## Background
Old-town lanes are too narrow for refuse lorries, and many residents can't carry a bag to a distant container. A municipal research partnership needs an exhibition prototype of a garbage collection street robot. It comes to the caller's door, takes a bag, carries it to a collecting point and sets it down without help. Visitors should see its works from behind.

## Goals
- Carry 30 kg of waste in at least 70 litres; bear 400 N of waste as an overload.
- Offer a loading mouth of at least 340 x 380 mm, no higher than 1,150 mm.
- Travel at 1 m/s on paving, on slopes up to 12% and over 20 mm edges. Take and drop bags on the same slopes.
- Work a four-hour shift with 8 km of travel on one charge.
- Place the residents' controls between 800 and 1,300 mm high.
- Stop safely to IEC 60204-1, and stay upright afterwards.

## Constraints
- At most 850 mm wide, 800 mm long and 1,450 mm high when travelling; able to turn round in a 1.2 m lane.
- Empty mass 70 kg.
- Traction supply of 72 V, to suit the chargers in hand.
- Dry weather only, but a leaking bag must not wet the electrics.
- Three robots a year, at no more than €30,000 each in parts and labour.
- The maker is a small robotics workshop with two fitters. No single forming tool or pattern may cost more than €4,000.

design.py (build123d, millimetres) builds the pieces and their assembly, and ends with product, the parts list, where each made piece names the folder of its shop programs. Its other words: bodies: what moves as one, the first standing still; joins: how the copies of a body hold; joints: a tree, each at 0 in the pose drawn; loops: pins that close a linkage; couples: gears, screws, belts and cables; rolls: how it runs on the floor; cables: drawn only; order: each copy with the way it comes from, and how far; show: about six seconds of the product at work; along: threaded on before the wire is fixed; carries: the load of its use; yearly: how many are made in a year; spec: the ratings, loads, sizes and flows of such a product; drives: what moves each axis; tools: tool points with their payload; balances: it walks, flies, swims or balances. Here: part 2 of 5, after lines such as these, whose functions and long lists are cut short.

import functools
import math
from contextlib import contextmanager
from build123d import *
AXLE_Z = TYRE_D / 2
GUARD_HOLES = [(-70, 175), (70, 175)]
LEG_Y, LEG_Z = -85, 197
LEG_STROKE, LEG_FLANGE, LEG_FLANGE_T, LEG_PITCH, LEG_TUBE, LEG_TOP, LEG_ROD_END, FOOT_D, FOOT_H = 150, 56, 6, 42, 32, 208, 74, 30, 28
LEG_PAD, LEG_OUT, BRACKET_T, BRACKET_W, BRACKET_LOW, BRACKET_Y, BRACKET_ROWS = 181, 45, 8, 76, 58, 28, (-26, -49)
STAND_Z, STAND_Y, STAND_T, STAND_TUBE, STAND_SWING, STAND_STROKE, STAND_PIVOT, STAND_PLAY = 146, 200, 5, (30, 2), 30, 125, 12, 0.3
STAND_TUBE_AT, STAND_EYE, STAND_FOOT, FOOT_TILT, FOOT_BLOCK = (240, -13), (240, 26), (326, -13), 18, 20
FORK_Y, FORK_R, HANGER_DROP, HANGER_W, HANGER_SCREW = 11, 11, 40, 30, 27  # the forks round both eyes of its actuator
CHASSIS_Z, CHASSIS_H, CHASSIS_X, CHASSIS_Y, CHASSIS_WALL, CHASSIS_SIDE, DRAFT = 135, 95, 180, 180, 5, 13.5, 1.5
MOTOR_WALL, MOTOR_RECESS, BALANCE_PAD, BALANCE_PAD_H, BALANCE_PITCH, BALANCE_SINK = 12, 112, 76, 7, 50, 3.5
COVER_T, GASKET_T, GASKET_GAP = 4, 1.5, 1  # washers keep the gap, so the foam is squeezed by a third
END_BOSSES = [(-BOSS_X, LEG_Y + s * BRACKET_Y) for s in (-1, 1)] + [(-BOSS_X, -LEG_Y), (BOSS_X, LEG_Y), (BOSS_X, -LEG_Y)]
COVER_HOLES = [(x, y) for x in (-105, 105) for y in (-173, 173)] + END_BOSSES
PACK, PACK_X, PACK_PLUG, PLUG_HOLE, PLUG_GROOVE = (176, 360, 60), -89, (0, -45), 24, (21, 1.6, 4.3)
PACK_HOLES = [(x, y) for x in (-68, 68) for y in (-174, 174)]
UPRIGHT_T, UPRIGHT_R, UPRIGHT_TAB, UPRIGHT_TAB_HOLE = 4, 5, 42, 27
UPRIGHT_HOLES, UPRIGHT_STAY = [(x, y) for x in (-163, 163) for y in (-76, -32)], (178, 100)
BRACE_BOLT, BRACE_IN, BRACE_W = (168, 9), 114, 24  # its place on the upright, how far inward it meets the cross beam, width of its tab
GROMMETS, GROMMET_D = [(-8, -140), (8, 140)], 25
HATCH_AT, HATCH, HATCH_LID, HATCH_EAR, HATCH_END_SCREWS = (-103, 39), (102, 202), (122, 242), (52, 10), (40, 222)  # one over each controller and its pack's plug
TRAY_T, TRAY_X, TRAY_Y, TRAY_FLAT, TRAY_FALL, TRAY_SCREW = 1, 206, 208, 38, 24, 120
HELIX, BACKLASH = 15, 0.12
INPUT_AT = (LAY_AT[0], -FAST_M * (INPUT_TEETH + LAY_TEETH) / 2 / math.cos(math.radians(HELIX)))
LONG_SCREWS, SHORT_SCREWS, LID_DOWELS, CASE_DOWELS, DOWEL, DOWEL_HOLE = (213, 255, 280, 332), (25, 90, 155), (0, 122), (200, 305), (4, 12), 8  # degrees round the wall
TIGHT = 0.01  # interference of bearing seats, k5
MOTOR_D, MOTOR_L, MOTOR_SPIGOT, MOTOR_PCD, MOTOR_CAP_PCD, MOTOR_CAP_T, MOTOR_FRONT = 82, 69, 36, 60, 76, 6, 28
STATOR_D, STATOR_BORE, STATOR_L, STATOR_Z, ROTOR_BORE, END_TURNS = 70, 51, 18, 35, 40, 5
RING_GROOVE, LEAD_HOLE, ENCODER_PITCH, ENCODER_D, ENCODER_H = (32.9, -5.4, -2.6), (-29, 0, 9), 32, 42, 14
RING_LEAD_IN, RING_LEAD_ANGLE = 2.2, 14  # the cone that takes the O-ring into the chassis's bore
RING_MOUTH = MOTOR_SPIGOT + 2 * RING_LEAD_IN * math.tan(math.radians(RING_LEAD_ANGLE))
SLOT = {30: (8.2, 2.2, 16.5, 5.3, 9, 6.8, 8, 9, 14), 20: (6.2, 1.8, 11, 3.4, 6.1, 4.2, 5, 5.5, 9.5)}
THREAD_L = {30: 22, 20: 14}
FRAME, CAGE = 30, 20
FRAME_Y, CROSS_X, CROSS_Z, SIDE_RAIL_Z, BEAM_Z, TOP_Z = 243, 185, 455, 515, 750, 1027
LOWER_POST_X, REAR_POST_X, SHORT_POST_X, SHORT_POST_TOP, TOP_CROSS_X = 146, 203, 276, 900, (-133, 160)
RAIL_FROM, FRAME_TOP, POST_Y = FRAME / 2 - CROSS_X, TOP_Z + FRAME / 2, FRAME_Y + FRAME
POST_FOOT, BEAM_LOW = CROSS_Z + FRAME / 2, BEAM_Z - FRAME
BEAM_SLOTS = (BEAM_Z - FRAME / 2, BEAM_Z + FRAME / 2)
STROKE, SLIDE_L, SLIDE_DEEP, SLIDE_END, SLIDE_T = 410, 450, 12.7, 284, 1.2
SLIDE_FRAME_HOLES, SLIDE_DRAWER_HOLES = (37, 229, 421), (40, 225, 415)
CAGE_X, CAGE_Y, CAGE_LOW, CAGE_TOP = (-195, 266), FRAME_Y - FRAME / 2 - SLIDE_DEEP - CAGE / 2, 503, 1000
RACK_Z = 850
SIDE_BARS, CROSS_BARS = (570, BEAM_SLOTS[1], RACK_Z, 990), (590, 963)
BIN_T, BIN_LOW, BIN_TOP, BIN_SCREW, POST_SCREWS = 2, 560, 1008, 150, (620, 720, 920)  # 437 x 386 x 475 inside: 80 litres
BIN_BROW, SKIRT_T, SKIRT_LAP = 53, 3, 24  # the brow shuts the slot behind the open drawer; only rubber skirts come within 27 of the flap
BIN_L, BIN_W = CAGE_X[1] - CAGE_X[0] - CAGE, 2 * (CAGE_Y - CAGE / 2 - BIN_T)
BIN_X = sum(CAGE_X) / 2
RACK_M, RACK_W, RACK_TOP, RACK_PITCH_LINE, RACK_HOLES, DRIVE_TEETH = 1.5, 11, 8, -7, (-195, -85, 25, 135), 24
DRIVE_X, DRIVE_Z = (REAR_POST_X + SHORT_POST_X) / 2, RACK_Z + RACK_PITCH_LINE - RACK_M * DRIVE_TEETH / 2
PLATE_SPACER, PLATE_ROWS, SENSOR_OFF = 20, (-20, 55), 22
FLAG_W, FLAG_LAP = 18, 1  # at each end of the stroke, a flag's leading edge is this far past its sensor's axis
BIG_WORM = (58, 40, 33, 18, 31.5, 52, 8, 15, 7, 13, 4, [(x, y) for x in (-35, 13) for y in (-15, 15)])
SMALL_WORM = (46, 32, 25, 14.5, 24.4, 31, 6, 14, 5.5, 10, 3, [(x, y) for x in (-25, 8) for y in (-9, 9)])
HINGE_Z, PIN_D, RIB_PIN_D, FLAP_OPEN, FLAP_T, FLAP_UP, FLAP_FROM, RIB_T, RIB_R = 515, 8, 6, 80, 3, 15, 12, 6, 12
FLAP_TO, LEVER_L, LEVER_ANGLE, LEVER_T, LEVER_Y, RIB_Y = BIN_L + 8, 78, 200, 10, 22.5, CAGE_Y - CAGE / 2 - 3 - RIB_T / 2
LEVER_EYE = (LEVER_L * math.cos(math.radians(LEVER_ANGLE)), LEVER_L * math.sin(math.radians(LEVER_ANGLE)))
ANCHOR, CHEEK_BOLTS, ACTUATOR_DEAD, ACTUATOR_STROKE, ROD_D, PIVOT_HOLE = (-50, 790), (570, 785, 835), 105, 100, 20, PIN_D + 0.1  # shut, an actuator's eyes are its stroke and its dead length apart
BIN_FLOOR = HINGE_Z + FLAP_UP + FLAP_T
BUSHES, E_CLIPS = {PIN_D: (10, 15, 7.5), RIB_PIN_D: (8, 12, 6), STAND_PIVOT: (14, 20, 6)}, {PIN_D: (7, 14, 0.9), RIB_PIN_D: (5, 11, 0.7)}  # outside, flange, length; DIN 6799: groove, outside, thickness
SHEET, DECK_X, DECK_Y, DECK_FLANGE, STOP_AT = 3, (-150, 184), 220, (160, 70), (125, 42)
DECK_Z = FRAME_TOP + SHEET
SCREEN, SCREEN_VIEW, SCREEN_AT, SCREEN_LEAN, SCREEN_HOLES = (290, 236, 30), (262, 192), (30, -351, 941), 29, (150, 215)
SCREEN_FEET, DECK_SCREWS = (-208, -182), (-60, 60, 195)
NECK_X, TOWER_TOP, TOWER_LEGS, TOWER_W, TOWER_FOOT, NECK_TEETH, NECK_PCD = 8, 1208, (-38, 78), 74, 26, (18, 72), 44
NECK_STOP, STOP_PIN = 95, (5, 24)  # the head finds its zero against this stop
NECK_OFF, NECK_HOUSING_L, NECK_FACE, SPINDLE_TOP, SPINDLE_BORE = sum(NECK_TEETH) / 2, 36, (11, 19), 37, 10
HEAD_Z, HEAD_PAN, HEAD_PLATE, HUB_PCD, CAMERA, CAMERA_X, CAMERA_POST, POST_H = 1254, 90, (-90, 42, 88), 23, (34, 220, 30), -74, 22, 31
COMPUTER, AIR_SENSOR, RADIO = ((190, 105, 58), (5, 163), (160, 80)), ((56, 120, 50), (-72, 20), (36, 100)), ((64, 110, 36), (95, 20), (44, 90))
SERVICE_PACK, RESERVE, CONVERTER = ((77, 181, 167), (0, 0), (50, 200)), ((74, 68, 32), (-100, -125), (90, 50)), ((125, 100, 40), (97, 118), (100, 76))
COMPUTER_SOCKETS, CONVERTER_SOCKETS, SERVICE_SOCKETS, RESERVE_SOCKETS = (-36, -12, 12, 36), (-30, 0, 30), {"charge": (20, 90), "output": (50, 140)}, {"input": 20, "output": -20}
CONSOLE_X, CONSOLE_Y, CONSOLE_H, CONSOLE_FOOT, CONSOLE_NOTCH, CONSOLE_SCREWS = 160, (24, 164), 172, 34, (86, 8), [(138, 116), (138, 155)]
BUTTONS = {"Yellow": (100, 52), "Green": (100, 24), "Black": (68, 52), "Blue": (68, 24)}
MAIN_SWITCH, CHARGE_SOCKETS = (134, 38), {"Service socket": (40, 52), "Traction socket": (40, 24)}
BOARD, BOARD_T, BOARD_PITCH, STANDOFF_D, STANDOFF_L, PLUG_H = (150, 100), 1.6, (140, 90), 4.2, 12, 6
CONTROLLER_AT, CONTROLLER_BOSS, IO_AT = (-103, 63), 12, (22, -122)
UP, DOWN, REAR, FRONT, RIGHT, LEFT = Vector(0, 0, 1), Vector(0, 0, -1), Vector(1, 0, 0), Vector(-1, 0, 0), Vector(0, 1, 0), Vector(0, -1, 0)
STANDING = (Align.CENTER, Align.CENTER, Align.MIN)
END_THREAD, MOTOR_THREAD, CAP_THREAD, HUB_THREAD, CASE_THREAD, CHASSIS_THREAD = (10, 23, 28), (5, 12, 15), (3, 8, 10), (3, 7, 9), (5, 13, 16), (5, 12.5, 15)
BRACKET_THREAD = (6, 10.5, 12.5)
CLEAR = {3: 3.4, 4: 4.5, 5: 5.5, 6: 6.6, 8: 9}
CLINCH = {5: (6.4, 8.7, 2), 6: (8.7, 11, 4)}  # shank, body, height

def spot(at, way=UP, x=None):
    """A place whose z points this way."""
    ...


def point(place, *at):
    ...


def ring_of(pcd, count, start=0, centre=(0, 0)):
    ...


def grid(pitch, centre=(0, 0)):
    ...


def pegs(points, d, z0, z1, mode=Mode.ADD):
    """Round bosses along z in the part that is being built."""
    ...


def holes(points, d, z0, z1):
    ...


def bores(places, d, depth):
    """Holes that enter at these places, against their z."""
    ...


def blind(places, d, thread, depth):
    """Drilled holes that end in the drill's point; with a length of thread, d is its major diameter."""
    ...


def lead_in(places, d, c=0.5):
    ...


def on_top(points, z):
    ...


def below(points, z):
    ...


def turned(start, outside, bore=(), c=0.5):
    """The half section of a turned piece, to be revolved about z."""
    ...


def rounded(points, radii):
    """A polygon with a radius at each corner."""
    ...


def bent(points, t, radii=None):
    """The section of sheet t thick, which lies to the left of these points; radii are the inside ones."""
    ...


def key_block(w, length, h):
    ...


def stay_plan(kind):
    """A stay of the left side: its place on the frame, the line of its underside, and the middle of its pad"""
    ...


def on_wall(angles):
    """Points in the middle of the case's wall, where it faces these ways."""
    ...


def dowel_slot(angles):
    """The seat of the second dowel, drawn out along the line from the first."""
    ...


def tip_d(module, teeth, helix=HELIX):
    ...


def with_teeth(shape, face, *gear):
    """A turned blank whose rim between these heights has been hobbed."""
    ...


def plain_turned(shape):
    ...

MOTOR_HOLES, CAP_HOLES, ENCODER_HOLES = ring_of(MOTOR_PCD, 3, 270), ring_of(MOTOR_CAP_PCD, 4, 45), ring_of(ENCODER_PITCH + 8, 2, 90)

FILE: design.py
def make_rotor():
    with BuildPart() as rotor:
        revolve(turned(-2, [(STATOR_BORE - 1.2, STATOR_L + 2)], [(ROTOR_BORE, STATOR_L + 2)], 0))
        with Locations((0, 0, STATOR_L / 2)), PolarLocations(STATOR_BORE / 2, 20):
            Box(5, 0.5, STATOR_L + 4, mode=Mode.SUBTRACT)
    return rotor.part


def make_encoder_case():
    with BuildPart() as case:
        revolve(turned(0, [(ENCODER_D - 10, ENCODER_H)], [(26, ENCODER_H - 2), (3, ENCODER_H)]))
        with BuildSketch():
            SlotOverall(ENCODER_D + 6, 9, rotation=90)
            Circle(13, mode=Mode.SUBTRACT)
        extrude(amount=2)
        with Locations((18, 0, 4)):
            Box(8, 14, 7, align=STANDING)  # socket
        holes(ENCODER_HOLES, CLEAR[3], 0, 2)
    return case.part


def make_encoder_disc():
    return plain_turned((1, [(12, 7), (25, 9)], [(8, 9)], 0.3))


def make_dowel(size):
    return plain_turned((0, [size], (), size[0] / 10))


def make_key(key):
    return key_block(key[0], key[2], key[1])


def make_o_ring(bore):
    with BuildPart() as ring:
        Torus(bore / 2 + 1, 1)
    return ring.part


# ---------------------------------------------------------------- chassis

SIDES = [Location(), Rot(0, 0, 180)]  # the right drive is the left one turned half round
GEARBOX = spot((0, -CHASSIS_Y, AXLE_Z), LEFT, REAR)
SIDE_FACES = [Pos(0, 0, -CHASSIS_Z) * side * GEARBOX for side in SIDES]
MOTOR_SCREWS = [(INPUT_AT[0] + x, INPUT_AT[1] - y) for x, y in MOTOR_HOLES]
PACK_SCREWS = [(s * (PACK_X + x), y) for s in (-1, 1) for x, y in PACK_HOLES]
PACK_PLUGS = [(s * (PACK_X + PACK_PLUG[0]), s * PACK_PLUG[1]) for s in (-1, 1)]
BRACKET = spot((-LEG_PAD, LEG_Y, LEG_Z), UP, FRONT)
SIDE_THREADS = UPRIGHT_HOLES + [(0, STAND_Z - AXLE_Z)]
CONTROLLERS = [side * spot((*CONTROLLER_AT, CHASSIS_Z + CONTROLLER_BOSS), UP, RIGHT) for side in SIDES]
CONTROLLER_POSTS = [tuple(point(board, *p))[:2] for board in CONTROLLERS for p in grid(BOARD_PITCH)]
BRACKET_HOLES = [spot((0, s * BRACKET_Y, z), REAR) for z in BRACKET_ROWS for s in (-1, 1)]


def chassis_room(stock=0):
    """The inside as cast, with this stock on the faces that are machined."""
    slope, top = math.tan(math.radians(DRAFT)), CHASSIS_H + stock
    with BuildPart() as room:
        with BuildSketch(Plane.XY.offset(top)):
            RectangleRounded(2 * (CHASSIS_X - CHASSIS_WALL + stock * slope), 2 * (CHASSIS_Y - CHASSIS_SIDE + stock * slope), 12)
        extrude(amount=CHASSIS_WALL - top, taper=DRAFT)
        for x, y in END_BOSSES:
            with Locations((x + math.copysign(1, x), y, 0)):
                Cone(7.5 + CHASSIS_H * slope, 7.5 - stock * slope, top, align=STANDING, mode=Mode.SUBTRACT)
        fillet([e for e in room.edges() if e.bounding_box().size.Z > CHASSIS_H / 2 and abs(e.center().Y) < CHASSIS_Y * 0.75], 4)
        fillet(room.edges().group_by(Axis.Z)[0], 3)
        with Locations((0, 0, CHASSIS_WALL)):
            Cone(BALANCE_PAD / 2 + 10, BALANCE_PAD / 2 + 10 - (BALANCE_PAD_H - CHASSIS_WALL + stock), BALANCE_PAD_H - CHASSIS_WALL + stock, align=STANDING, mode=Mode.SUBTRACT)
        with Locations(*on_top(CONTROLLER_POSTS, CHASSIS_WALL)):
            Cone(5, 4 - stock / (CONTROLLER_BOSS - CHASSIS_WALL), CONTROLLER_BOSS - CHASSIS_WALL + stock, align=STANDING, mode=Mode.SUBTRACT)
        fillet(room.edges(Select.LAST).group_by(Axis.Z)[0], 2.5)
    return room.part


def chassis_block(stock=0):
    slope, top = math.tan(math.radians(DRAFT)), CHASSIS_H + stock
    with BuildPart() as block:
        with BuildSketch(Plane.XY.offset(top)):
            Rectangle(2 * (CHASSIS_X + stock * slope), 2 * (CHASSIS_Y + stock + (top + stock) * slope))
        extrude(amount=-top - stock, taper=DRAFT)
        with BuildSketch(Plane.XY.offset(top)):  # the pad of the leg's bracket, which runs out into the wall
            x, half = LEG_PAD + stock + (top + stock) * slope, BRACKET_W / 2 - 3 * stock + 2
            Polygon(*[(back - x, LEG_Y - s * (half + 3 * back)) for back, s in ((14, -1), (0, -1), (0, 1), (14, 1))], align=None)
        extrude(amount=-top - stock, taper=DRAFT)
    return block.part


def motor_recess():
    with BuildSketch() as recess:
        with Locations(*[(s * INPUT_AT[0], s * (MOTOR_WALL + 12 - CHASSIS_Y)) for s in (-1, 1)]):
            RectangleRounded(MOTOR_RECESS, 24, 11)
    return recess.sketch


def make_chassis():
    with BuildPart() as chassis:
        add(chassis_block())
        add(chassis_room(), mode=Mode.SUBTRACT)
        Box(2 * LEG_PAD, 2 * CHASSIS_Y, 3 * CHASSIS_H, mode=Mode.INTERSECT)
        extrude(Plane.XY.offset(CHASSIS_WALL + 1) * motor_recess(), amount=CHASSIS_H, mode=Mode.SUBTRACT)
        for points, d, depth in (([INPUT_AT], MOTOR_SPIGOT, 17), (MOTOR_SCREWS, CLEAR[5], 17), (MOTOR_SCREWS, 10, 5.5), (on_wall(LONG_SCREWS), 5, 18), (SIDE_THREADS, 6, 19)):
            bores([face * p for face in SIDE_FACES for p in on_top(points, 0)], d, depth)
        blind([face * p for face in SIDE_FACES for p in on_top(on_wall(CASE_DOWELS[:1]), 0)], DOWEL[0], 0, DOWEL_HOLE)
        for face in SIDE_FACES:
            extrude(face * dowel_slot(CASE_DOWELS), amount=-DOWEL_HOLE, mode=Mode.SUBTRACT)
        with Locations(*[face * Pos(*INPUT_AT, -MOTOR_WALL) for face in SIDE_FACES]):
            Cone(RING_MOUTH / 2, MOTOR_SPIGOT / 2, RING_LEAD_IN, align=STANDING, mode=Mode.SUBTRACT)
        blind(on_top(COVER_HOLES, CHASSIS_H) + below(PACK_SCREWS, 0), *CHASSIS_THREAD)
        blind([Pos(0, 0, -CHASSIS_Z) * BRACKET * hole for hole in BRACKET_HOLES], *BRACKET_THREAD)
        holes(CONTROLLER_POSTS, 3, 0, CONTROLLER_BOSS)
        holes(PACK_PLUGS, PLUG_HOLE, 0, 10)
        lead_in(below(PACK_PLUGS, 0), PLUG_HOLE, 1)
        holes(grid((BALANCE_PITCH, BALANCE_PITCH)), CLEAR[4], 0, 10)
        holes(grid((BALANCE_PITCH, BALANCE_PITCH)), 9, 0, BALANCE_SINK)
    return chassis.part


HATCHES = [side * Pos(*HATCH_AT) for side in SIDES]
HATCH_EARS = [(s * HATCH_EAR[0], 0) for s in (-1, 1)]
HATCH_SCREWS = grid(HATCH_END_SCREWS) + HATCH_EARS
COVER_NUTS = [p for _, centre, pitch in (SERVICE_PACK, RESERVE) for p in grid(pitch, centre)] + CONSOLE_SCREWS + [tuple(point(hatch, *p))[:2] for hatch in HATCHES for p in HATCH_SCREWS]


def hatch_opening():
    with BuildSketch() as opening:
        Rectangle(*HATCH)
        with Locations(*HATCH_EARS):
            Circle(HATCH_EAR[1], mode=Mode.SUBTRACT)
        fillet([v for v in opening.vertices() if abs(v.X) > HATCH[0] / 2 - 1], 4)
    return opening.sketch


def make_chassis_cover():
    with BuildPart() as cover:
        with BuildSketch():
            RectangleRounded(2 * CHASSIS_X, 2 * CHASSIS_Y - 1, 6)
            with Locations(*HATCHES):
                add(hatch_opening(), mode=Mode.SUBTRACT)
        extrude(amount=COVER_T)
        for points, d in ((COVER_HOLES, CLEAR[5]), (COVER_NUTS, CLINCH[5][0]), (GROMMETS, GROMMET_D)):
            holes(points, d, 0, COVER_T)
    return cover.part


def make_hatch_lid():
    with BuildPart() as lid:
        with BuildSketch():
            RectangleRounded(*HATCH_LID, 8)
        extrude(amount=SHEET)
        holes(HATCH_SCREWS, CLEAR[5], 0, SHEET)
    return lid.part


def make_hatch_gasket():
    with BuildPart() as gasket:
        with BuildSketch():
            RectangleRounded(*HATCH_LID, 8)
            add(hatch_opening(), mode=Mode.SUBTRACT)
        extrude(amount=GASKET_T)
        holes(HATCH_SCREWS, 9.2, 0, GASKET_T)  # round the washers
    return gasket.part


def make_cover_gasket():
    with BuildPart() as gasket:
        with BuildSketch():
            RectangleRounded(2 * CHASSIS_X, 2 * CHASSIS_Y - 1, 6)
            RectangleRounded(2 * CHASSIS_X - 34, 2 * (CHASSIS_Y - CHASSIS_SIDE - 1), 12, mode=Mode.SUBTRACT)
        extrude(amount=GASKET_T)
        holes(COVER_HOLES, 9.2, 0, GASKET_T)  # round the washers
    return gasket.part


def make_upright():
    top, end = CROSS_Z - FRAME / 2 - AXLE_Z, CROSS_X + FRAME / 2
    edge = top - UPRIGHT_T - UPRIGHT_R - 3
    outline = [(-CHASSIS_X, -96), (-138, -96), (-148, -20), (-148, 32), (-108, 76), (10, 92), (76, 56), (96, -10), (130, -96), (CHASSIS_X, -96), (CHASSIS_X, 0), (end, 150), (end, top), (end - 36, top), (end - 36, edge), (36 - end, edge), (36 - end, top), (-end, top), (-end, 150), (-CHASSIS_X, 0)]
    with BuildPart() as upright:
        extrude(Plane.YZ * bent([(-96, 0), (top, 0), (top, UPRIGHT_TAB)], UPRIGHT_T, [UPRIGHT_R]), amount=end, both=True)
        extrude(rounded(outline, [6, 6, 40, 40, 60, 70, 70, 60, 6, 6, 0, 0, 0, 0, 2, 2, 0, 0, 0, 0]), amount=UPRIGHT_TAB, mode=Mode.INTERSECT)
        for window in ([(-162, 92), (-8, 118), (-8, 158), (-168, 158)], [(16, 118), (92, 80), (132, -10), (152, -10), (170, 158), (16, 158)]):
            extrude(rounded(window, 9), amount=UPRIGHT_T, mode=Mode.SUBTRACT)
        holes(UPRIGHT_HOLES + [BRACE_BOLT] + [(s * UPRIGHT_STAY[0], UPRIGHT_STAY[1]) for s in (-1, 1)], CLEAR[6], 0, UPRIGHT_T)
        holes(GUARD_HOLES, CLINCH[5][0], 0, UPRIGHT_T)
        bores([spot((x, top, UPRIGHT_TAB_HOLE), RIGHT) for x in (-CROSS_X, CROSS_X)], CLEAR[6], UPRIGHT_T)
    return upright.part


# x points up from the brace's lower bolt, and y inward from the upright
BRACE = spot((CROSS_X + FRAME / 2 + UPRIGHT_T, -CHASSIS_Y, AXLE_Z + BRACE_BOLT[1]), FRONT, UP)
BRACE_TOP, BRACE_TAB = (CROSS_Z - BRACE.position.Z, BRACE_IN), BRACE.position.X - BRACE_BOLT[0]
BRACE_NUT = spot((0, UPRIGHT_T, BRACE_TAB), RIGHT)


def make_knee_brace():
    """From an upright's foot to the cross beam, against sideways sway."""
    half, top, clear = BRACE_W / 2, BRACE_TOP[0] + BRACE_W / 2, UPRIGHT_T + UPRIGHT_R + 3
    outline = [(-half, 0), (half, 0), (half, clear), (half + 20, clear), (top, BRACE_IN - 11), (top, BRACE_IN + 25), (-half, clear + 14)]
    with BuildPart() as brace:
        extrude(Plane.YZ * bent([(0, BRACE_TAB + half), (0, 0), (BRACE_IN + 25, 0)], UPRIGHT_T, [UPRIGHT_R]), amount=top, both=True)
        extrude(rounded(outline, [0, 0, 0, 4, 10, 8, 10]), amount=BRACE_TAB + half, mode=Mode.INTERSECT)
        holes([BRACE_TOP], CLEAR[6], 0, UPRIGHT_T)
        bores([BRACE_NUT], CLINCH[6][0], UPRIGHT_T)
    return brace.part


def make_drip_tray():
    """A gutter under the bin, which sheds what leaks from it outside the uprights, clear of the electrics."""
    flat = TRAY_X - TRAY_FLAT
    with BuildPart() as tray:
        extrude(Plane.XZ * bent([(-TRAY_X, 0), (-flat, 0), (0, -TRAY_FALL), (flat, 0), (TRAY_X, 0)], TRAY_T), amount=TRAY_Y, both=True)
        fillet([e for e in tray.edges().filter_by(Axis.Z) if abs(e.center().X) > TRAY_X - 1], 5)
        holes(grid((2 * CROSS_X, 2 * TRAY_SCREW)), CLEAR[6], 0, TRAY_T)
    return tray.part


def console_spot(y, z, x=0):
    return spot((x, y, z), REAR, RIGHT)


def make_console():
    with BuildPart() as console:
        extrude(Plane.XZ.offset(-CONSOLE_Y[1]) * bent([(-CONSOLE_FOOT, 0), (0, 0), (0, CONSOLE_H)], SHEET), amount=CONSOLE_Y[1] - CONSOLE_Y[0])
        fillet(console.edges().filter_by(Axis.X).group_by(Axis.Z)[-1], 5)
        Box(CONSOLE_FOOT, *CONSOLE_NOTCH, align=(Align.MAX, Align.MIN, Align.MIN), mode=Mode.SUBTRACT)  # over the hatch
        holes([(x - CONSOLE_X, y) for x, y in CONSOLE_SCREWS], CLEAR[5], 0, SHEET)
        bores([console_spot(*at) for at in BUTTONS.values()], 19.2, SHEET)
        bores([console_spot(*at) for at in CHARGE_SOCKETS.values()], 16.2, SHEET)
        bores([console_spot(*MAIN_SWITCH)], 22.3, SHEET)  # 22 mm pilot device, IEC 60947-5-1
        bores([console_spot(*at) for at in grid(CONVERTER[2], CONVERTER[1])], CLEAR[4], SHEET)
        bores([console_spot(CONVERTER[1][0] + y, CONVERTER[1][1]) for y in CONVERTER_SOCKETS], 20, SHEET)  # for the converter's plugs
    return console.part


def board_blank():
    with BuildPart() as board:
        with BuildSketch():
            RectangleRounded(*BOARD, 3)
        extrude(amount=BOARD_T)
        holes(grid(BOARD_PITCH), 3.2, 0, BOARD_T)
    return board.part


def make_motor_controller():
    return board_blank()


def make_traction_pack():
    with BuildPart() as pack:
        with Locations((0, 0, -PACK[2])):
            Box(*PACK, align=STANDING)
        chamfer(pack.edges().filter_by(Axis.Y).group_by(Axis.Z)[0], 12)
        add(Pos(*PACK_PLUG) * plain_turned((0, [(PLUG_HOLE - 0.3, PLUG_GROOVE[1]), (PLUG_GROOVE[0], PLUG_GROOVE[2]), (PLUG_HOLE - 0.3, 7), (20, 16)], (), 0)))
        holes(PACK_HOLES, CLEAR[5], -PACK[2], 0)
        holes(PACK_HOLES, 10, -PACK[2], -30)
    return pack.part


def cased(size, pitch, sockets=()):
    """A unit in a box, with four M4 threads underneath and its sockets."""
    with BuildPart() as unit:
        with BuildSketch():
            RectangleRounded(*size[:2], 4)
        extrude(amount=size[2])
        fillet(unit.edges().group_by(Axis.Z)[-1], 2)
        holes(grid(pitch), 4, 0, 8)
        if sockets:
            with Locations(*sockets):
                Cylinder(5, 12)
    return unit.part


def make_balance_unit():
    return cased((64, 64, 48), (BALANCE_PITCH, BALANCE_PITCH), [spot((0, s * 32, 30), RIGHT) for s in (-1, 1)])


def make_converter():
    return cased(CONVERTER[0], CONVERTER[2], below([(x, 0) for x in CONVERTER_SOCKETS], 0))


def footed(size, pitch, sockets):
    """A unit in a box, on a foot with four holes."""
    with BuildPart() as unit:
        Box(*size, align=STANDING)
        fillet(unit.edges().filter_by(Axis.Z), 6)
        Box(pitch[0] + 18, pitch[1] + 16, 4, align=STANDING)
        with Locations(*sockets):
            Cylinder(7, 8, align=STANDING)
        holes(grid(pitch), CLEAR[5], 0, 4)
    return unit.part


def service_socket(name):
    return spot((SERVICE_PACK[0][0] / 2, *SERVICE_SOCKETS[name]), REAR)


def reserve_socket(name):
    return Pos(RESERVE_SOCKETS[name], 0, RESERVE[0][2])


def make_service_pack():
    return footed(SERVICE_PACK[0], SERVICE_PACK[2], [service_socket(name) for name in SERVICE_SOCKETS])


def make_reserve_converter():
    return footed(RESERVE[0], RESERVE[2], [reserve_socket(name) for name in RESERVE_SOCKETS])


def panel_unit(thread, collar, head, behind):
    """A button or sensor through a panel whose face is at z = 0."""
    return plain_turned((-behind, [(thread - 3, -12), (thread, 0), collar, *head]))


def make_panel_button():
    return panel_unit(19, (22, 2), [(15, 5)], 28)


def make_main_switch():
    return panel_unit(22, (30, 8), [(22, 22)], 36)


def make_charge_socket():
    return panel_unit(16, (19, 3), [(17, 12)], 16)


def make_panel_nut(thread):
    with BuildPart() as nut:
        with BuildSketch():
            RegularPolygon(thread / 2 + 2, 6, major_radius=False)
            Circle(thread / 2, mode=Mode.SUBTRACT)
        extrude(amount=4)
    return nut.part


def make_front_leg_bracket():
    with BuildPart() as bracket:
        extrude(Plane.XZ * bent([(LEG_OUT + LEG_FLANGE / 2 + 4, 0), (0, 0), (0, -BRACKET_LOW)], BRACKET_T, [1.5 * BRACKET_T]), amount=BRACKET_W / 2, both=True)
        fillet([e for e in bracket.edges() if abs(e.length - BRACKET_T) < 0.01 and e.geom_type == GeomType.LINE], 6)
        holes([(LEG_OUT, 0)], LEG_TUBE + 1, -BRACKET_T, 0)
        holes(grid((LEG_PITCH, LEG_PITCH), (LEG_OUT, 0)), 5, -BRACKET_T, 0)
        bores([hole * Pos(0, 0, BRACKET_T) for hole in BRACKET_HOLES], CLEAR[6], BRACKET_T)
    return bracket.part


def make_leg_cylinder():
    with BuildPart() as case:
        revolve(turned(8 - LEG_ROD_END, [(LEG_TUBE, 0), (38, LEG_TOP - 8), (12, LEG_TOP)], c=1))
        with BuildSketch():
            RectangleRounded(LEG_FLANGE, LEG_FLANGE, 6)
        extrude(amount=LEG_FLANGE_T)
        holes([(0, 0)], ROD_D + 0.2, -LEG_ROD_END, LEG_STROKE - 7)
        holes(grid((LEG_PITCH, LEG_PITCH)), CLEAR[5], 0, LEG_FLANGE_T)
    return case.part


def make_leg_rod():
    with BuildPart() as rod:
        revolve(turned(0, [(ROD_D, LEG_STROKE + 65)], c=1))
        holes([(0, 0)], 8, 0, 20)
    return rod.part


def make_rubber_foot():
    with BuildPart() as foot:
        pegs([(0, 0)], FOOT_D, FOOT_D / 2 - FOOT_H, 0)
        with Locations((0, 0, FOOT_D / 2 - FOOT_H)):
            Sphere(FOOT_D / 2, arc_size2=0, align=None)
        pegs([(0, 0)], 8, 0, 15)
    return foot.part


def make_stand_arm():
    x, z = STAND_TUBE_AT
    foot = Pos(*STAND_FOOT) * Rot(0, 0, FOOT_TILT)
    end = [tuple(point(foot, *p))[:2] for p in ((-FOOT_D / 2 - 2, 1), (FOOT_BLOCK / 2 + 5, 1), (FOOT_BLOCK / 2 + 5, FOOT_BLOCK + 6))]
    with BuildPart() as arm:
        extrude(rounded([(-13, -13), (x - 15, z - 21), (x + 22, z - 21), *end, (x - 15, z + 21), (75, 3), (-13, 13)], [11, 60, 30, 20, 3, 3, 0, 100, 11]), amount=STAND_T)
        holes([(0, 0)], BUSHES[STAND_PIVOT][0], 0, STAND_T)
        holes([STAND_TUBE_AT], 6, 0, STAND_T)  # vents the tube
    return arm.part


def make_stand_tube():
    size, wall = STAND_TUBE
    with BuildPart() as tube:
        with BuildSketch():
            RectangleRounded(size, size, 2 * wall)
            RectangleRounded(size - 2 * wall, size - 2 * wall, wall, mode=Mode.SUBTRACT)
        extrude(amount=STAND_Y, both=True)
    return tube.part


def make_stand_lug():
    foot = STAND_TUBE_AT[1] + STAND_TUBE[0] / 2 - STAND_EYE[1]
    with BuildPart() as lug:
        extrude(rounded([(-FORK_R, foot), (FORK_R, foot), (FORK_R, FORK_R), (-FORK_R, FORK_R)], [0, 0, FORK_R - 1, FORK_R - 1]), amount=STAND_T)
        holes([(0, 0)], PIVOT_HOLE, 0, STAND_T)
    return lug.part


def make_foot_block():
    with BuildPart() as block:
        Box(FOOT_BLOCK, FOOT_BLOCK, FOOT_BLOCK, align=STANDING)
        holes([(0, 0)], 8, 0, FOOT_BLOCK)
    return block.part


PIVOT_END = STAND_Y + STAND_T + STAND_PLAY - CHASSIS_Y
PIVOT_SHAPE = (0, [(BUSHES[STAND_PIVOT][1], STAND_Y - 1 - STAND_PLAY - CHASSIS_Y), (STAND_PIVOT - 0.02, PIVOT_END)], [(CLEAR[6], PIVOT_END)], 0.3)


def make_stand_pivot():
    return plain_turned(PIVOT_SHAPE)


def make_stand_hanger():
    """Under the rear cross beam; a pair holds the upper eye of the stand's actuator."""
    with BuildPart() as hanger:
        extrude(Plane.YZ * bent([(HANGER_SCREW + 12, 0), (0, 0), (0, -HANGER_DROP - FORK_R)], STAND_T, [1.5 * STAND_T]), amount=HANGER_W / 2, both=True)
        fillet(hanger.edges().filter_by(Axis.Y).group_by(Axis.Z)[0], FORK_R)
        holes([(0, HANGER_SCREW)], CLEAR[6], -STAND_T, 0)
        bores([spot((0, STAND_T, -HANGER_DROP), RIGHT)], PIVOT_HOLE, STAND_T)
    return hanger.part


def make_grommet():
    # the skin that closes round the leads is left open
    return plain_turned((-2, [(GROMMET_D + 3, 0), (GROMMET_D, COVER_T), (GROMMET_D + 6, COVER_T + 2)], [(GROMMET_D - 6, COVER_T + 2)], 0.8))


# ---------------------------------------------------------------- profiles

@functools.cache
def profile_section(size, cells=1):
    """Slotted aluminium profile, slot 8 at 30 mm and slot 6 at 20 mm; cells lie along x."""
    opening, lip, wide, straight, deep, core, *_ = SLOT[size]
    h, centres = size / 2, [(size * (k - (cells - 1) / 2), 0) for k in range(cells)]
    half = [(h + 1, opening / 2), (h - lip, opening / 2), (h - lip, wide / 2), (h - straight, wide / 2), (h - deep, wide / 2 - deep + straight)]
    groove = [(x, -y) for x, y in half[::-1]] + half
    mouths = [Location((*c, 0), a) for c in centres for a in (90, 270)] + [Location((*centres[-1], 0), 0), Location((*centres[0], 0), 180)]
    with BuildSketch() as section:
        RectangleRounded(size * cells, size, size / 15)
        with Locations(*mouths):
            Polygon(*groove, align=None, mode=Mode.SUBTRACT)
        with Locations(*centres):
            Circle(core / 2, mode=Mode.SUBTRACT)
        if size == FRAME:
            with GridLocations(size * cells - 7, size - 7, 2, 2):
                Circle(1.8, mode=Mode.SUBTRACT)
        if cells > 1:
            Polygon((-9, -4.5), (-4.5, -9), (-4.5, -12.8), (4.5, -12.8), (4.5, -9), (9, -4.5), (9, 4.5), (4.5, 9), (4.5, 12.8), (-4.5, 12.8), (-4.5, 9), (-9, 4.5), align=None, mode=Mode.SUBTRACT)
    return section.sketch


def bar(size, start, end, tapped=(), screws=(), plain=(), cells=1, hole=None):
    """A length of profile along z. tapped: the ends (0, 1) whose core has a thread; screws: (place along it, side on which the head is sunk); plain: (place, diameter) of holes along y."""
    return dict(size=size, length=end - start, tapped=tapped, screws=[(z - start, side) for z, side in screws], plain=[(z - start, d) for z, d in plain], cells=cells, hole=hole or SLOT[size][7])


def corner_post(side):
    return bar(CAGE, CAGE_LOW, CAGE_TOP, (), [(z, 0) for z in SIDE_BARS] + [(z, side) for z in CROSS_BARS], [(HINGE_Z, RIB_PIN_D + 0.1)])


INNER_Y, CAGE_INNER_Y = FRAME_Y - FRAME / 2, CAGE_Y - CAGE / 2

BARS = {
    "Cross beam": bar(FRAME, -FRAME_Y - FRAME / 2, FRAME_Y + FRAME / 2, (), [(-FRAME_Y, 0), (FRAME_Y, 0)]),
    "Front post": bar(FRAME, POST_FOOT, FRAME_TOP, (0,), [(z, 0) for z in (SIDE_RAIL_Z, *BEAM_SLOTS, TOP_Z)]),
    "Side rail": bar(FRAME, RAIL_FROM, CROSS_X + FRAME / 2, (0,), [(LOWER_POST_X, 180), (CROSS_X, 0)]),
    "Rail riser": bar(FRAME, POST_FOOT, SIDE_RAIL_Z - FRAME / 2, (0, 1)),
    "Lower post": bar(FRAME, SIDE_RAIL_Z + FRAME / 2, BEAM_LOW, (0, 1)),
    "Slide beam": bar(FRAME, RAIL_FROM, SHORT_POST_X + FRAME / 2, (0,), [(LOWER_POST_X, 0)], cells=2),
    "Rear post": bar(FRAME, BEAM_LOW, FRAME_TOP, (), [(z, 0) for z in (*BEAM_SLOTS, TOP_Z)], hole=CLEAR[6]),
    "Short post": bar(FRAME, BEAM_LOW, SHORT_POST_TOP, (), [(z, 0) for z in BEAM_SLOTS], hole=CLEAR[6]),
    "Top rail": bar(FRAME, RAIL_FROM, REAR_POST_X + FRAME / 2, (0,), [(x, 0) for x in TOP_CROSS_X]),
    "Top cross": bar(FRAME, -INNER_Y, INNER_Y, (0, 1)),
    "Cage post A": corner_post(90),
    "Cage post B": corner_post(270),
    "Cage side bar": bar(CAGE, 0, BIN_L, (0, 1)),
    "Cage rear bar": bar(CAGE, -CAGE_INNER_Y, CAGE_INNER_Y, (0, 1)),
    "Cage front bar": bar(CAGE, -CAGE_INNER_Y, CAGE_INNER_Y, (0, 1), [(0, 0)]),
    "Cage middle post": bar(CAGE, BIN_LOW, CROSS_BARS[1] - CAGE / 2, (1,), (), [(z, CLEAR[5]) for z in CHEEK_BOLTS]),
}


def screw_mouths(plan):
    """Where the counterbores of a bar open."""
    return [Rot(0, 0, side) * spot((plan["size"] * plan["cells"] / 2, 0, z), REAR) for z, side in plan["screws"]]


def core_mouths(plan):
    cores = [(plan["size"] * (k - (plan["cells"] - 1) / 2), 0) for k in range(plan["cells"])]
    return [place for end in plan["tapped"] for place in (on_top(cores, plan["length"]) if end else below(cores, 0))]


def profile(name):
    plan = BARS[name]
    size = plan["size"]
    with BuildPart() as piece:
        extrude(profile_section(size, plan["cells"]), amount=plan["length"])
        if plan["tapped"]:
            bores(core_mouths(plan), SLOT[size][6], THREAD_L[size])
        if plan["screws"]:
            bores(screw_mouths(plan), plan["hole"], size * plan["cells"])
            bores(screw_mouths(plan), SLOT[size][8], SLOT[size][4])
        for z, d in plan["plain"]:
            bores([spot((0, size / 2, z), RIGHT)], d, size)
    return piece.part


def make_cross_beam():
    return profile("Cross beam")


def make_front_post():
    return profile("Front post")


def make_side_rail():
    return profile("Side rail")


def make_rail_riser():
    return profile("Rail riser")


def make_lower_post():
    return profile("Lower post")


def make_slide_beam():
    return profile("Slide beam")


def make_rear_post():
    return profile("Rear post")


def make_short_post():
    return profile("Short post")


def make_top_rail():
    return profile("Top rail")


def make_top_cross():
    return profile("Top cross")


def make_cage_post_a():
    return profile("Cage post A")


def make_cage_post_b():
    return profile("Cage post B")


def make_cage_side_bar():
    return profile("Cage side bar")


def make_cage_rear_bar():
    return profile("Cage rear bar")


def make_cage_front_bar():
    return profile("Cage front bar")


def make_cage_middle_post():
    return profile("Cage middle post")


def make_end_cap():
    with BuildPart() as cap:
        with BuildSketch():
            RectangleRounded(FRAME, FRAME, 2)
        extrude(amount=3)
        chamfer(cap.edges().group_by(Axis.Z)[-1], 0.8)
        pegs([(0, 0)], SLOT[FRAME][5] + 0.06, -8, 0)
    return cap.part


# ---------------------------------------------------------------- drawer

def slide_rail(height, web, lip, start, end):
    """A channel of the ball slide; z runs from the frame to the drawer."""
    t = math.copysign(SLIDE_T, lip - web)
    half = [(height / 2, web), (height / 2, lip), (height / 2 - SLIDE_T, lip), (height / 2 - SLIDE_T, web + t)]
    with BuildPart() as rail:
        extrude(Plane.YZ.offset(start) * rounded(half + [(-y, z) for y, z in half[::-1]], [SLIDE_T, 0, 0, 0, 0, 0, 0, SLIDE_T]), amount=end - start)
    return rail.part


def ball_rows(y, x, length, d, mode=Mode.ADD):
    with Locations(*[spot((x, s * y, 7.6), REAR) for s in (-1, 1)]):
        Cylinder(d / 2, length, mode=mode)


def make_slide_outer():
    with BuildPart() as rail:
        add(slide_rail(45, 0, SLIDE_DEEP - 1.8, -SLIDE_L, 0))
        ball_rows(20, -SLIDE_L / 2, SLIDE_L, 3.6, Mode.SUBTRACT)
        holes([(-x, 0) for x in SLIDE_FRAME_HOLES], CLEAR[4], 0, SLIDE_T)
    return rail.part


def make_slide_middle():
    with BuildPart() as rail:
        add(slide_rail(37.4, 3.8, SLIDE_DEEP - 1.4, 3 - SLIDE_L, -1))
        holes([(-x, 0) for x in SLIDE_FRAME_HOLES], 10, 0, 6)
        ball_rows(20, -0.74 * SLIDE_L, 0.44 * SLIDE_L, 3.5)
        ball_rows(16.2, -0.26 * SLIDE_L, 0.44 * SLIDE_L, 3.5)
    return rail.part


def make_slide_inner():
    with BuildPart() as rail:
        add(slide_rail(29.8, SLIDE_DEEP, 5.4, 3 - SLIDE_L, -4))
        ball_rows(16.2, -SLIDE_L / 2, SLIDE_L, 3.6, Mode.SUBTRACT)
        holes([(-x, 0) for x in SLIDE_DRAWER_HOLES], CLEAR[4], SLIDE_DEEP - SLIDE_T, SLIDE_DEEP)
    return rail.part


WALL_HOLES = {"side": [(s * BIN_SCREW, z) for s in (-1, 1) for z in (SIDE_BARS[0], SIDE_BARS[-1])],
              "rear": [(s * BIN_SCREW, z) for s in (-1, 1) for z in CROSS_BARS] + [(s * CAGE_Y, z) for s in (-1, 1) for z in POST_SCREWS],
              "front": [(s * BIN_SCREW, CROSS_BARS[1]) for s in (-1, 1)] + [(s * CAGE_Y, z) for s in (-1, 0, 1) for z in POST_SCREWS]}
SIDE_WALL_L, WALL_H = BIN_L - 2 * BIN_T - 0.6, BIN_TOP - BIN_LOW


def wall_holes(kind):
    holes([(x, z - BIN_LOW) for x, z in WALL_HOLES[kind]], CLEAR[4], 0, BIN_T)


def make_bin_side():
    with BuildPart() as wall:
        Box(SIDE_WALL_L, WALL_H, BIN_T, align=(Align.CENTER, Align.MIN, Align.MIN))
        wall_holes("side")
    return wall.part


def end_wall(kind, line):
    """It bears on the corner posts, and is notched round the side bars."""
    with BuildPart() as wall:
        extrude(Plane.YZ * bent(line, BIN_T, [2 * BIN_T]), amount=CAGE_Y + CAGE / 2 - 0.3, both=True)
        with BuildSketch(), Locations(*[(s * CAGE_Y, z - BIN_LOW) for s in (-1, 1) for z in SIDE_BARS]):
            Rectangle(CAGE + 0.6, CAGE + 0.6)
        extrude(amount=BIN_T, mode=Mode.SUBTRACT)
        wall_holes(kind)
    return wall.part


def make_bin_rear():
    return end_wall("rear", [(0, 0), (WALL_H, 0)])


def make_bin_front():
    return end_wall("front", [(0, 0), (WALL_H - BIN_T, 0), (WALL_H - BIN_T, -BIN_BROW)])


def skirt(width, screws=()):
    """It hangs from a wall's inner face down to the flap"""
    with BuildPart() as strip:
        with Locations((0, BIN_FLOOR - BIN_LOW, 0)):
            Box(width, BIN_LOW - BIN_FLOOR + SKIRT_LAP, SKIRT_T, align=(Align.CENTER, Align.MIN, Align.MIN))
        if screws:
            holes(screws, 11, 0, SKIRT_T)
    return strip.part


def make_side_skirt():
    return skirt(SIDE_WALL_L, [(s * BIN_SCREW, SIDE_BARS[0] - BIN_LOW) for s in (-1, 1)])


def make_end_skirt():
    return skirt(BIN_W - 2 * SKIRT_T - 0.6)


RACK_L, RACK_STEP = BIN_L, math.pi * RACK_M
RACK_GAPS = [DRIVE_X - BIN_X - RACK_STEP * k for k in range(-3, 90)]


def make_rack():
    tip, root, lean = RACK_PITCH_LINE - RACK_M, RACK_PITCH_LINE + 1.25 * RACK_M, math.tan(math.radians(20))
    half = [(RACK_STEP / 4 + BACKLASH / 2 + (RACK_PITCH_LINE - y) * lean, y) for y in (tip - 0.1, root)]
    with BuildPart() as rack:
        with BuildSketch():
            Polygon((-RACK_L / 2, tip), (RACK_L / 2, tip), (RACK_L / 2, RACK_TOP - 0.5), (-RACK_L / 2, RACK_TOP - 0.5), align=None)
            with Locations(*[(x, 0) for x in RACK_GAPS]):
                Polygon(*half, *[(-x, y) for x, y in half[::-1]], align=None, mode=Mode.SUBTRACT)
        extrude(amount=RACK_W / 2, both=True)
        holes([(x, 0) for x in RACK_HOLES], CLEAR[4], -RACK_W, RACK_W)
    return rack.part


DRIVE_FACE = (12, 21)
DRIVE_PINION_SHAPE = (4, [(20, DRIVE_FACE[0]), (tip_d(RACK_M, DRIVE_TEETH, 0), DRIVE_FACE[1])], [(8.02, DRIVE_FACE[1])])
NECK_PINION_SHAPE = (3.5, [(14, NECK_FACE[0]), (tip_d(1, NECK_TEETH[0], 0), NECK_FACE[1])], [(6.02, NECK_FACE[1])])
NECK_WHEEL_SHAPE = (NECK_FACE[0], [(tip_d(1, NECK_TEETH[1], 0), NECK_FACE[1]), (30, NECK_FACE[1] + 8)], [(17, NECK_FACE[1] + 8)])
SET_SCREWS = {"Drive pinion": (4, 10, 8), "Neck pinion": (3, 7, 7), "Neck wheel": (4, 15, NECK_FACE[1] + 4), "Neck hub": (4, 16, SPINDLE_TOP - 4)}  # thread, radius, height


def set_screw_hole(name):
    d, r, z = SET_SCREWS[name]
    bores([spot((r, 0, z), REAR)], d, r)


def make_drive_pinion():
    with BuildPart() as pinion:
        add(with_teeth(DRIVE_PINION_SHAPE, DRIVE_FACE, RACK_M, DRIVE_TEETH, 0))
        set_screw_hole("Drive pinion")
    return pinion.part


PLATE_HOLES = [(-y, s * (SHORT_POST_X - REAR_POST_X) / 2) for s in (-1, 1) for y in PLATE_ROWS]
LIMIT_HOLES = [(DRIVE_Z - RACK_Z + s * SENSOR_OFF, 0) for s in (-1, 1)]


def post_plate(*cuts):
    """Between the two rear posts; x points down from the drive's axis"""
    with BuildPart() as plate:
        with BuildSketch(), Locations((-sum(PLATE_ROWS) / 2, 0)):
            RectangleRounded(PLATE_ROWS[1] - PLATE_ROWS[0] + 22, SHORT_POST_X - REAR_POST_X + 22, 6)
        extrude(amount=SHEET)
        for points, d in ((PLATE_HOLES, CLEAR[6]), *cuts):
            holes(points, d, 0, SHEET)
    return plate.part


def make_drive_plate():
    return post_plate(([(0, 0)], BIG_WORM[9] + 1), (BIG_WORM[11], CLEAR[4]))


def make_limit_plate():
    return post_plate((LIMIT_HOLES, 12.2))


def make_limit_flag():
    half = FLAG_W / 2
    with BuildPart() as flag:
        extrude(rounded([(-half, -half), (SENSOR_OFF + half, -half), (SENSOR_OFF + half, half), (-half, half)], 3), amount=SHEET)
        holes([(0, 0)], CLEAR[4], 0, SHEET)
    return flag.part


def make_limit_sensor():
    return plain_turned((-32, [(9, -20), (12, 14)]))


def make_worm_case(sizes):
    length, width, high, end, can, can_l, shaft, _, _, bush, screw, fixings = sizes
    with BuildPart() as case:
        with BuildSketch(), Locations((end - length / 2, 0)):
            RectangleRounded(length, width, 3)
        extrude(amount=-high)
        pegs([(0, 0)], bush, 0, 0.8)
        with Locations(spot((end - length, 0, -high / 2), FRONT)):
            Cylinder(can / 2, can_l, align=STANDING)
            Box(3, 0.66 * can, can_l + 8, align=STANDING)  # terminals
        holes([(0, 0)], shaft + 0.1, 1 - high, 1)
        holes(fixings, screw, -2 * screw, 0)
    return case.part


def make_worm_shaft(sizes):
    high, (d, out, flat) = sizes[2], sizes[6:9]
    with BuildPart() as shaft:
        revolve(turned(1.2 - high, [(d, out)], c=0.4))
        with Locations((flat, 0, 3)):
            Box(d, d, out, align=STANDING, mode=Mode.SUBTRACT)
    return shaft.part


# ---------------------------------------------------------------- floor flap, about its hinge

def make_flap():
    with BuildPart() as flap:
        extrude(rounded([(FLAP_FROM, -BIN_W / 2), (FLAP_TO, -BIN_W / 2), (FLAP_TO, BIN_W / 2), (FLAP_FROM, BIN_W / 2)], 3), amount=FLAP_T)
    return flap.part


def flap_rib(lever):
    with BuildPart() as rib:
        with BuildSketch():
            Polygon((0, -RIB_R), (FLAP_TO / 3, -RIB_R), (FLAP_TO - 6, FLAP_UP - 9), (FLAP_TO - 6, FLAP_UP), (FLAP_FROM, FLAP_UP), (0, RIB_R), align=None)
            Circle(RIB_R)
            if lever:
                with Locations(Location((LEVER_EYE[0] / 2, LEVER_EYE[1] / 2, 0), LEVER_ANGLE)):
                    SlotCenterToCenter(LEVER_L, 2 * RIB_R)
        extrude(amount=(LEVER_T if lever else RIB_T) / 2, both=True)
        holes([(0, 0)], BUSHES[PIN_D if lever else RIB_PIN_D][0], -LEVER_T, LEVER_T)
        if lever:
            holes([LEVER_EYE], PIVOT_HOLE, -LEVER_T, LEVER_T)
    return rib.part


def make_flap_lever():
    return flap_rib(True)


def make_flap_rib():
    return flap_rib(False)


# diameter, and the way from the middle to each clip, with 0.5 of play
RIB_GRIP = CAGE_Y + CAGE / 2 - RIB_Y + RIB_T / 2
PINS, PIN_END = {"Lever pin": (PIN_D, LEVER_Y + LEVER_T / 2 + 0.5), "Anchor pin": (PIN_D, CAGE / 2 + RIB_T + 0.5), "Rib pin": (RIB_PIN_D, RIB_GRIP / 2 + 0.5)}, 3


def pin_groove(d):
    return E_CLIPS[d][0], E_CLIPS[d][2] + 0.05


def clipped_pin(name):
    d, clip = PINS[name]
    groove, w = pin_groove(d)
    with BuildPart() as pin:
        revolve(turned(-clip - PIN_END, [(d, clip + PIN_END)]))  # bright bar, h9
        for z in (-clip - w, clip):
            revolve(turned(z, [(d + 1, z + w)], [(groove, z + w)], 0), mode=Mode.SUBTRACT)
    return pin.part


def make_lever_pin():
    return clipped_pin("Lever pin")


def make_anchor_pin():
    return clipped_pin("Anchor pin")


def make_rib_pin():
    return clipped_pin("Rib pin")


def make_bush(d):
    outside, flange, length = BUSHES[d]
    return plain_turned((1 - length, [(outside, 0), (flange, 1)], [(d + 0.06, 1)], 0))


def make_actuator_cheek():
    """It holds both the levers' hinge and the actuator's anchor, so that the thrust closes within it."""
    x, z, top = ANCHOR[0], ANCHOR[1] - HINGE_Z, CHEEK_BOLTS[-1] - HINGE_Z + 11
    with BuildPart() as cheek:
        extrude(rounded([(-14, -RIB_R), (9.5, -RIB_R), (9.5, top), (-10, top), (x - RIB_R, z + 8), (x - RIB_R, z - 11), (-14, z - 11)], [8, 8, 4, 8, 8, 8, 8]), amount=RIB_T / 2, both=True)
        holes([(0, bolt - HINGE_Z) for bolt in CHEEK_BOLTS], CLEAR[5], -RIB_T, RIB_T)
        holes([(0, 0), (x, z)], PIVOT_HOLE, -RIB_T, RIB_T)
    return cheek.part


GLAND = Pos(-34, 0, 3) * Rot(180, 0, 0)


def make_actuator_housing(stroke):
    mouth = stroke + ACTUATOR_DEAD - 22
    with BuildPart() as housing:
        with BuildSketch(Plane.XY.offset(14)), Locations((-19, 0)):
            SlotCenterToCenter(38, 44)
        extrude(amount=30)
        fillet(housing.edges().group_by(Axis.Z)[0] + housing.edges().group_by(Axis.Z)[-1], 2.5)
        extrude(Plane.XZ * rounded([(-10, -10), (10, -10), (10, 15), (-10, 15)], [9, 9, 0, 0]), amount=9.8, both=True)
        revolve(turned(44, [(33, mouth - 14), (36, mouth)]))
        pegs([(-38, 0)], 34, 44, 102)  # motor
        pegs([(GLAND.position.X, 0)], 10, GLAND.position.Z, 14)
        holes([(0, 0)], ROD_D + 0.3, 42, mouth)
        bores([spot((0, 10, 0), RIGHT)], PIVOT_HOLE, 20)
    return housing.part


def make_actuator_rod(stroke):
    with BuildPart() as rod:
        revolve(turned(44, [(ROD_D, stroke + ACTUATOR_DEAD + 10)], c=2))
        bores([spot((0, ROD_D / 2, stroke + ACTUATOR_DEAD), RIGHT)], PIVOT_HOLE, ROD_D)
    return rod.part


# ---------------------------------------------------------------- deck, screen, neck and scanner

TOWER_HOLE = (24, 16)
TOWER_FEET = [(s * TOWER_HOLE[0], y) for s in (-1, 1) for y in (TOWER_LEGS[0] - TOWER_HOLE[1], TOWER_LEGS[1] + TOWER_HOLE[1])]
DECK_NUTS = [(NECK_X + x, y) for x, y in TOWER_FEET]
DECK_UNITS = {"Computer": COMPUTER, "Air sensor": AIR_SENSOR, "Radio": RADIO}


def deck_screws():
    brow = stay_plan("brow")[0].position
    return [(x, y) for x in TOP_CROSS_X for y in DECK_SCREWS], [(x, y) for x in TOP_CROSS_X for y in SCREEN_FEET] + [(brow.X, s * brow.Y) for s in (-1, 1)]


def make_deck():
    (front, rear), (half, high) = DECK_X, DECK_FLANGE
    edge = rear - 2 * SHEET - 2
    with BuildPart() as deck:
        extrude(Plane.XZ * bent([(front, 0), (rear, 0), (rear, high)], SHEET), amount=DECK_Y, both=True)
        extrude(rounded([(front, -DECK_Y), (edge, -DECK_Y), (edge, -half), (rear, -half), (rear, half), (edge, half), (edge, DECK_Y), (front, DECK_Y)], [6, 4, 0, 0, 0, 0, 4, 6]), amount=high, mode=Mode.INTERSECT)
        fillet(deck.edges().filter_by(Axis.X).group_by(Axis.Z)[-1], 8)
        holes(sum(deck_screws(), []), CLEAR[6], 0, SHEET)
        holes([p for _, at, pitch in DECK_UNITS.values() for p in grid(pitch, at)], CLEAR[4], 0, SHEET)
        holes(DECK_NUTS, CLINCH[5][0], 0, SHEET)
        holes(grid(BOARD_PITCH, IO_AT), STANDOFF_D, 0, SHEET)
        with BuildSketch():
            for at, size in ((COMPUTER[1], (130, 70)), (IO_AT, (116, 70)), ((NECK_X, sum(TOWER_LEGS) / 2), (74, 96))):
                with Locations(at):
                    RectangleRounded(*size, 10)
        extrude(amount=SHEET, mode=Mode.SUBTRACT)
        bores([spot((rear, s * STOP_AT[0], STOP_AT[1]), REAR) for s in (-1, 1)], 22.3, SHEET)  # 22 mm pilot devices, IEC 60947-5-1
    return deck.part


def make_io_board():
    return board_blank()


def make_stop_button():
    return panel_unit(22, (30, 10), [(20, 16), (40, 28)], 36)


def make_computer():
    size, _, pitch = COMPUTER
    with BuildPart() as computer:
        add(cased(size, pitch, [spot((s * size[0] / 2, y, 20), REAR) for s in (-1, 1) for y in COMPUTER_SOCKETS]))
        with Locations((0, 0, size[2])), GridLocations(1, 9, 1, 11):
            Box(size[0] + 2, 5, 24, mode=Mode.SUBTRACT)  # cooling fins
    return computer.part


AIR_SOCKET, RADIO_SOCKET = spot((-AIR_SENSOR[0][0] / 2, 30, 25), FRONT), Pos(16, 36, RADIO[0][2])


def make_air_sensor():
    size, _, pitch = AIR_SENSOR
    with BuildPart() as unit:
        add(cased(size, pitch, [AIR_SOCKET]))
        holes([(0, y) for y in (-39, -13, 13, 39)], 18, size[2] - 4, size[2])  # gas and dust inlets
    return unit.part


def make_radio():
    size, _, pitch = RADIO
    with BuildPart() as unit:
        add(cased(size, pitch, [RADIO_SOCKET]))
        pegs([(0, -22)], 46, size[2], size[2] + 12)  # satellite aerial
        pegs([(-14, 36)], 9, size[2], size[2] + 60)
    return unit.part


SCREEN_PLACE = spot(SCREEN_AT, LEFT.rotate(Axis.X, -SCREEN_LEAN), REAR)
PANE = Pos(0, SCREEN[1] / 2 + 3, -4)
SCREEN_SOCKETS = [spot((100, 206, -SCREEN[2]), DOWN), spot((SCREEN[0] / 2, 50, -SCREEN[2] / 2), REAR)]


def make_screen_case():
    w, h, deep = SCREEN
    with BuildPart() as case:
        with Locations((0, h / 2, -deep)):
            Box(w, h, deep, align=STANDING)
        fillet(case.edges().filter_by(Axis.Z), 3)
        with Locations(PANE):
            Box(SCREEN_VIEW[0] + 3, SCREEN_VIEW[1] + 3, 4, align=STANDING, mode=Mode.SUBTRACT)
        with Locations(*SCREEN_SOCKETS):
            Cylinder(5, 12)  # sockets
        bores([spot((s * w / 2, y, -deep / 2), REAR * s) for s in (-1, 1) for y in SCREEN_HOLES], 4, 9)
    return case.part


def make_screen_glass():
    with BuildPart() as glass:
        with Locations(PANE * Pos(0, 0, 1)):
            Box(*SCREEN_VIEW, 2, align=STANDING)
    return glass.part


def make_screen_bed():
    with BuildPart() as bed:
        with BuildSketch(Plane(PANE)):
            Rectangle(*SCREEN_VIEW)
            Rectangle(SCREEN_VIEW[0] - 12, SCREEN_VIEW[1] - 8, mode=Mode.SUBTRACT)
        extrude(amount=1)
    return bed.part


def make_screen_bracket():
    eyes = [point(SCREEN_PLACE, 0, y, -SCREEN[2] / 2) - Vector(SCREEN_AT[0], 0, DECK_Z) for y in SCREEN_HOLES]
    inner, outer, low = SCREEN_FEET[1] + 11, SCREEN_FEET[0] - 11, 2 * SHEET + 2
    outline = [(outer, 0), (inner, 0), (inner, 20), (-196, 100), (-230, 100), (-277, 17), (-272, low), (outer, low)]
    with BuildPart() as bracket:
        extrude(Plane.XZ * bent([(-28, 0), (SHEET, 0), (SHEET, 100)], SHEET), amount=300)
        extrude(Plane.YZ * rounded(outline, [0, 0, 10, 5, 5, 4, 4, 0]), amount=40, both=True, mode=Mode.INTERSECT)
        holes([(TOP_CROSS_X[1] - SCREEN_AT[0] - SCREEN[0] / 2, y) for y in SCREEN_FEET], CLEAR[6], 0, SHEET)
        bores([spot((SHEET, p.Y, p.Z), REAR) for p in eyes], CLEAR[4], SHEET)
    return bracket.part


NECK_HOLES, STOP_PIN_AT = ring_of(NECK_PCD, 4, 45), (-NECK_PCD / 2, 0)


def make_neck_leg():
    high = TOWER_TOP - DECK_Z - SHEET
    with BuildPart() as leg:
        extrude(Plane.YZ * bent([(-TOWER_FOOT, 0), (SHEET, 0), (SHEET, high), (-TOWER_FOOT, high)], SHEET), amount=TOWER_W / 2, both=True)
        holes([(s * TOWER_HOLE[0], -TOWER_HOLE[1]) for s in (-1, 1)], CLEAR[5], 0, high)
        with BuildSketch(Plane.XZ), Locations((0, high / 2)):
            RectangleRounded(TOWER_W - 30, high - 56, 10)
        extrude(amount=SHEET, both=True, mode=Mode.SUBTRACT)
    return leg.part


def make_neck_plate():
    with BuildPart() as plate:
        with BuildSketch(), Locations((0, sum(TOWER_LEGS) / 2)):
            RectangleRounded(TOWER_W, TOWER_LEGS[1] - TOWER_LEGS[0] + 2 * TOWER_FOOT, 4)
        extrude(amount=SHEET)
        for points, d in ((TOWER_FEET + [STOP_PIN_AT], CLEAR[5]), ([(0, 0)], 23), (NECK_HOLES, CLEAR[4]), ([(0, NECK_OFF)], SMALL_WORM[9] + 1), ([(x, NECK_OFF + y) for x, y in SMALL_WORM[11]], CLEAR[3])):
            holes(points, d, 0, SHEET)
    return plate.part


# along the neck, z = 0 is the underside of its plate
NECK_HOUSING_SHAPE = (-NECK_HOUSING_L, [(33, -7), (54, 0)], [(26, 5 - NECK_HOUSING_L), (23, -5), (26, 0)])
SPINDLE_SHAPE = (-NECK_HOUSING_L - 4, [(17 - TIGHT, 0), (19.5, NECK_WHEEL_SHAPE[0]), (17 - 0.02, SPINDLE_TOP)], [(SPINDLE_BORE, SPINDLE_TOP)])
SPINDLE_GROOVE, SPINDLE_FLAT = (16.2, -NECK_HOUSING_L - 1.1, -NECK_HOUSING_L), 7.7
NECK_Z = TOWER_TOP - SHEET
NECK_HUB_SHAPE = (NECK_WHEEL_SHAPE[1][-1][1] + 0.5, [(32, HEAD_Z - NECK_Z), (14, HEAD_Z - NECK_Z + POST_H)], [(17, SPINDLE_TOP), (SPINDLE_BORE, HEAD_Z - NECK_Z + POST_H)])


def make_neck_housing():
    with BuildPart() as housing:
        revolve(turned(*NECK_HOUSING_SHAPE))
        holes(NECK_HOLES, 4, -7, 0)
        holes([STOP_PIN_AT], STOP_PIN[0], -7, 0)
    return housing.part


def make_neck_spindle():
    with BuildPart() as spindle:
        revolve(turned(*SPINDLE_SHAPE))
        revolve(turned(SPINDLE_GROOVE[1], [(18, SPINDLE_GROOVE[2])], [(SPINDLE_GROOVE[0], SPINDLE_GROOVE[2])], 0), mode=Mode.SUBTRACT)  # for a circlip to DIN 471
        with Locations((SPINDLE_FLAT + 2, 0, NECK_WHEEL_SHAPE[1][0][1])):
            Box(4, 12, SPINDLE_TOP, align=STANDING, mode=Mode.SUBTRACT)
    return spindle.part


def stop_slot():
    with BuildSketch() as slot:
        SlotArc(Edge.make_circle(NECK_PCD / 2, start_angle=180 - NECK_STOP, end_angle=180 + NECK_STOP), STOP_PIN[0] + 1)
    return slot.sketch


def make_neck_wheel():
    with BuildPart() as wheel:
        add(with_teeth(NECK_WHEEL_SHAPE, NECK_FACE, 1, NECK_TEETH[1], 0))
        extrude(stop_slot(), amount=NECK_FACE[1], dir=UP, mode=Mode.SUBTRACT)
        set_screw_hole("Neck wheel")
    return wheel.part


def make_neck_pinion():
    with BuildPart() as pinion:
        add(with_teeth(NECK_PINION_SHAPE, NECK_FACE, 1, NECK_TEETH[0], 0))
        set_screw_hole("Neck pinion")
    return pinion.part
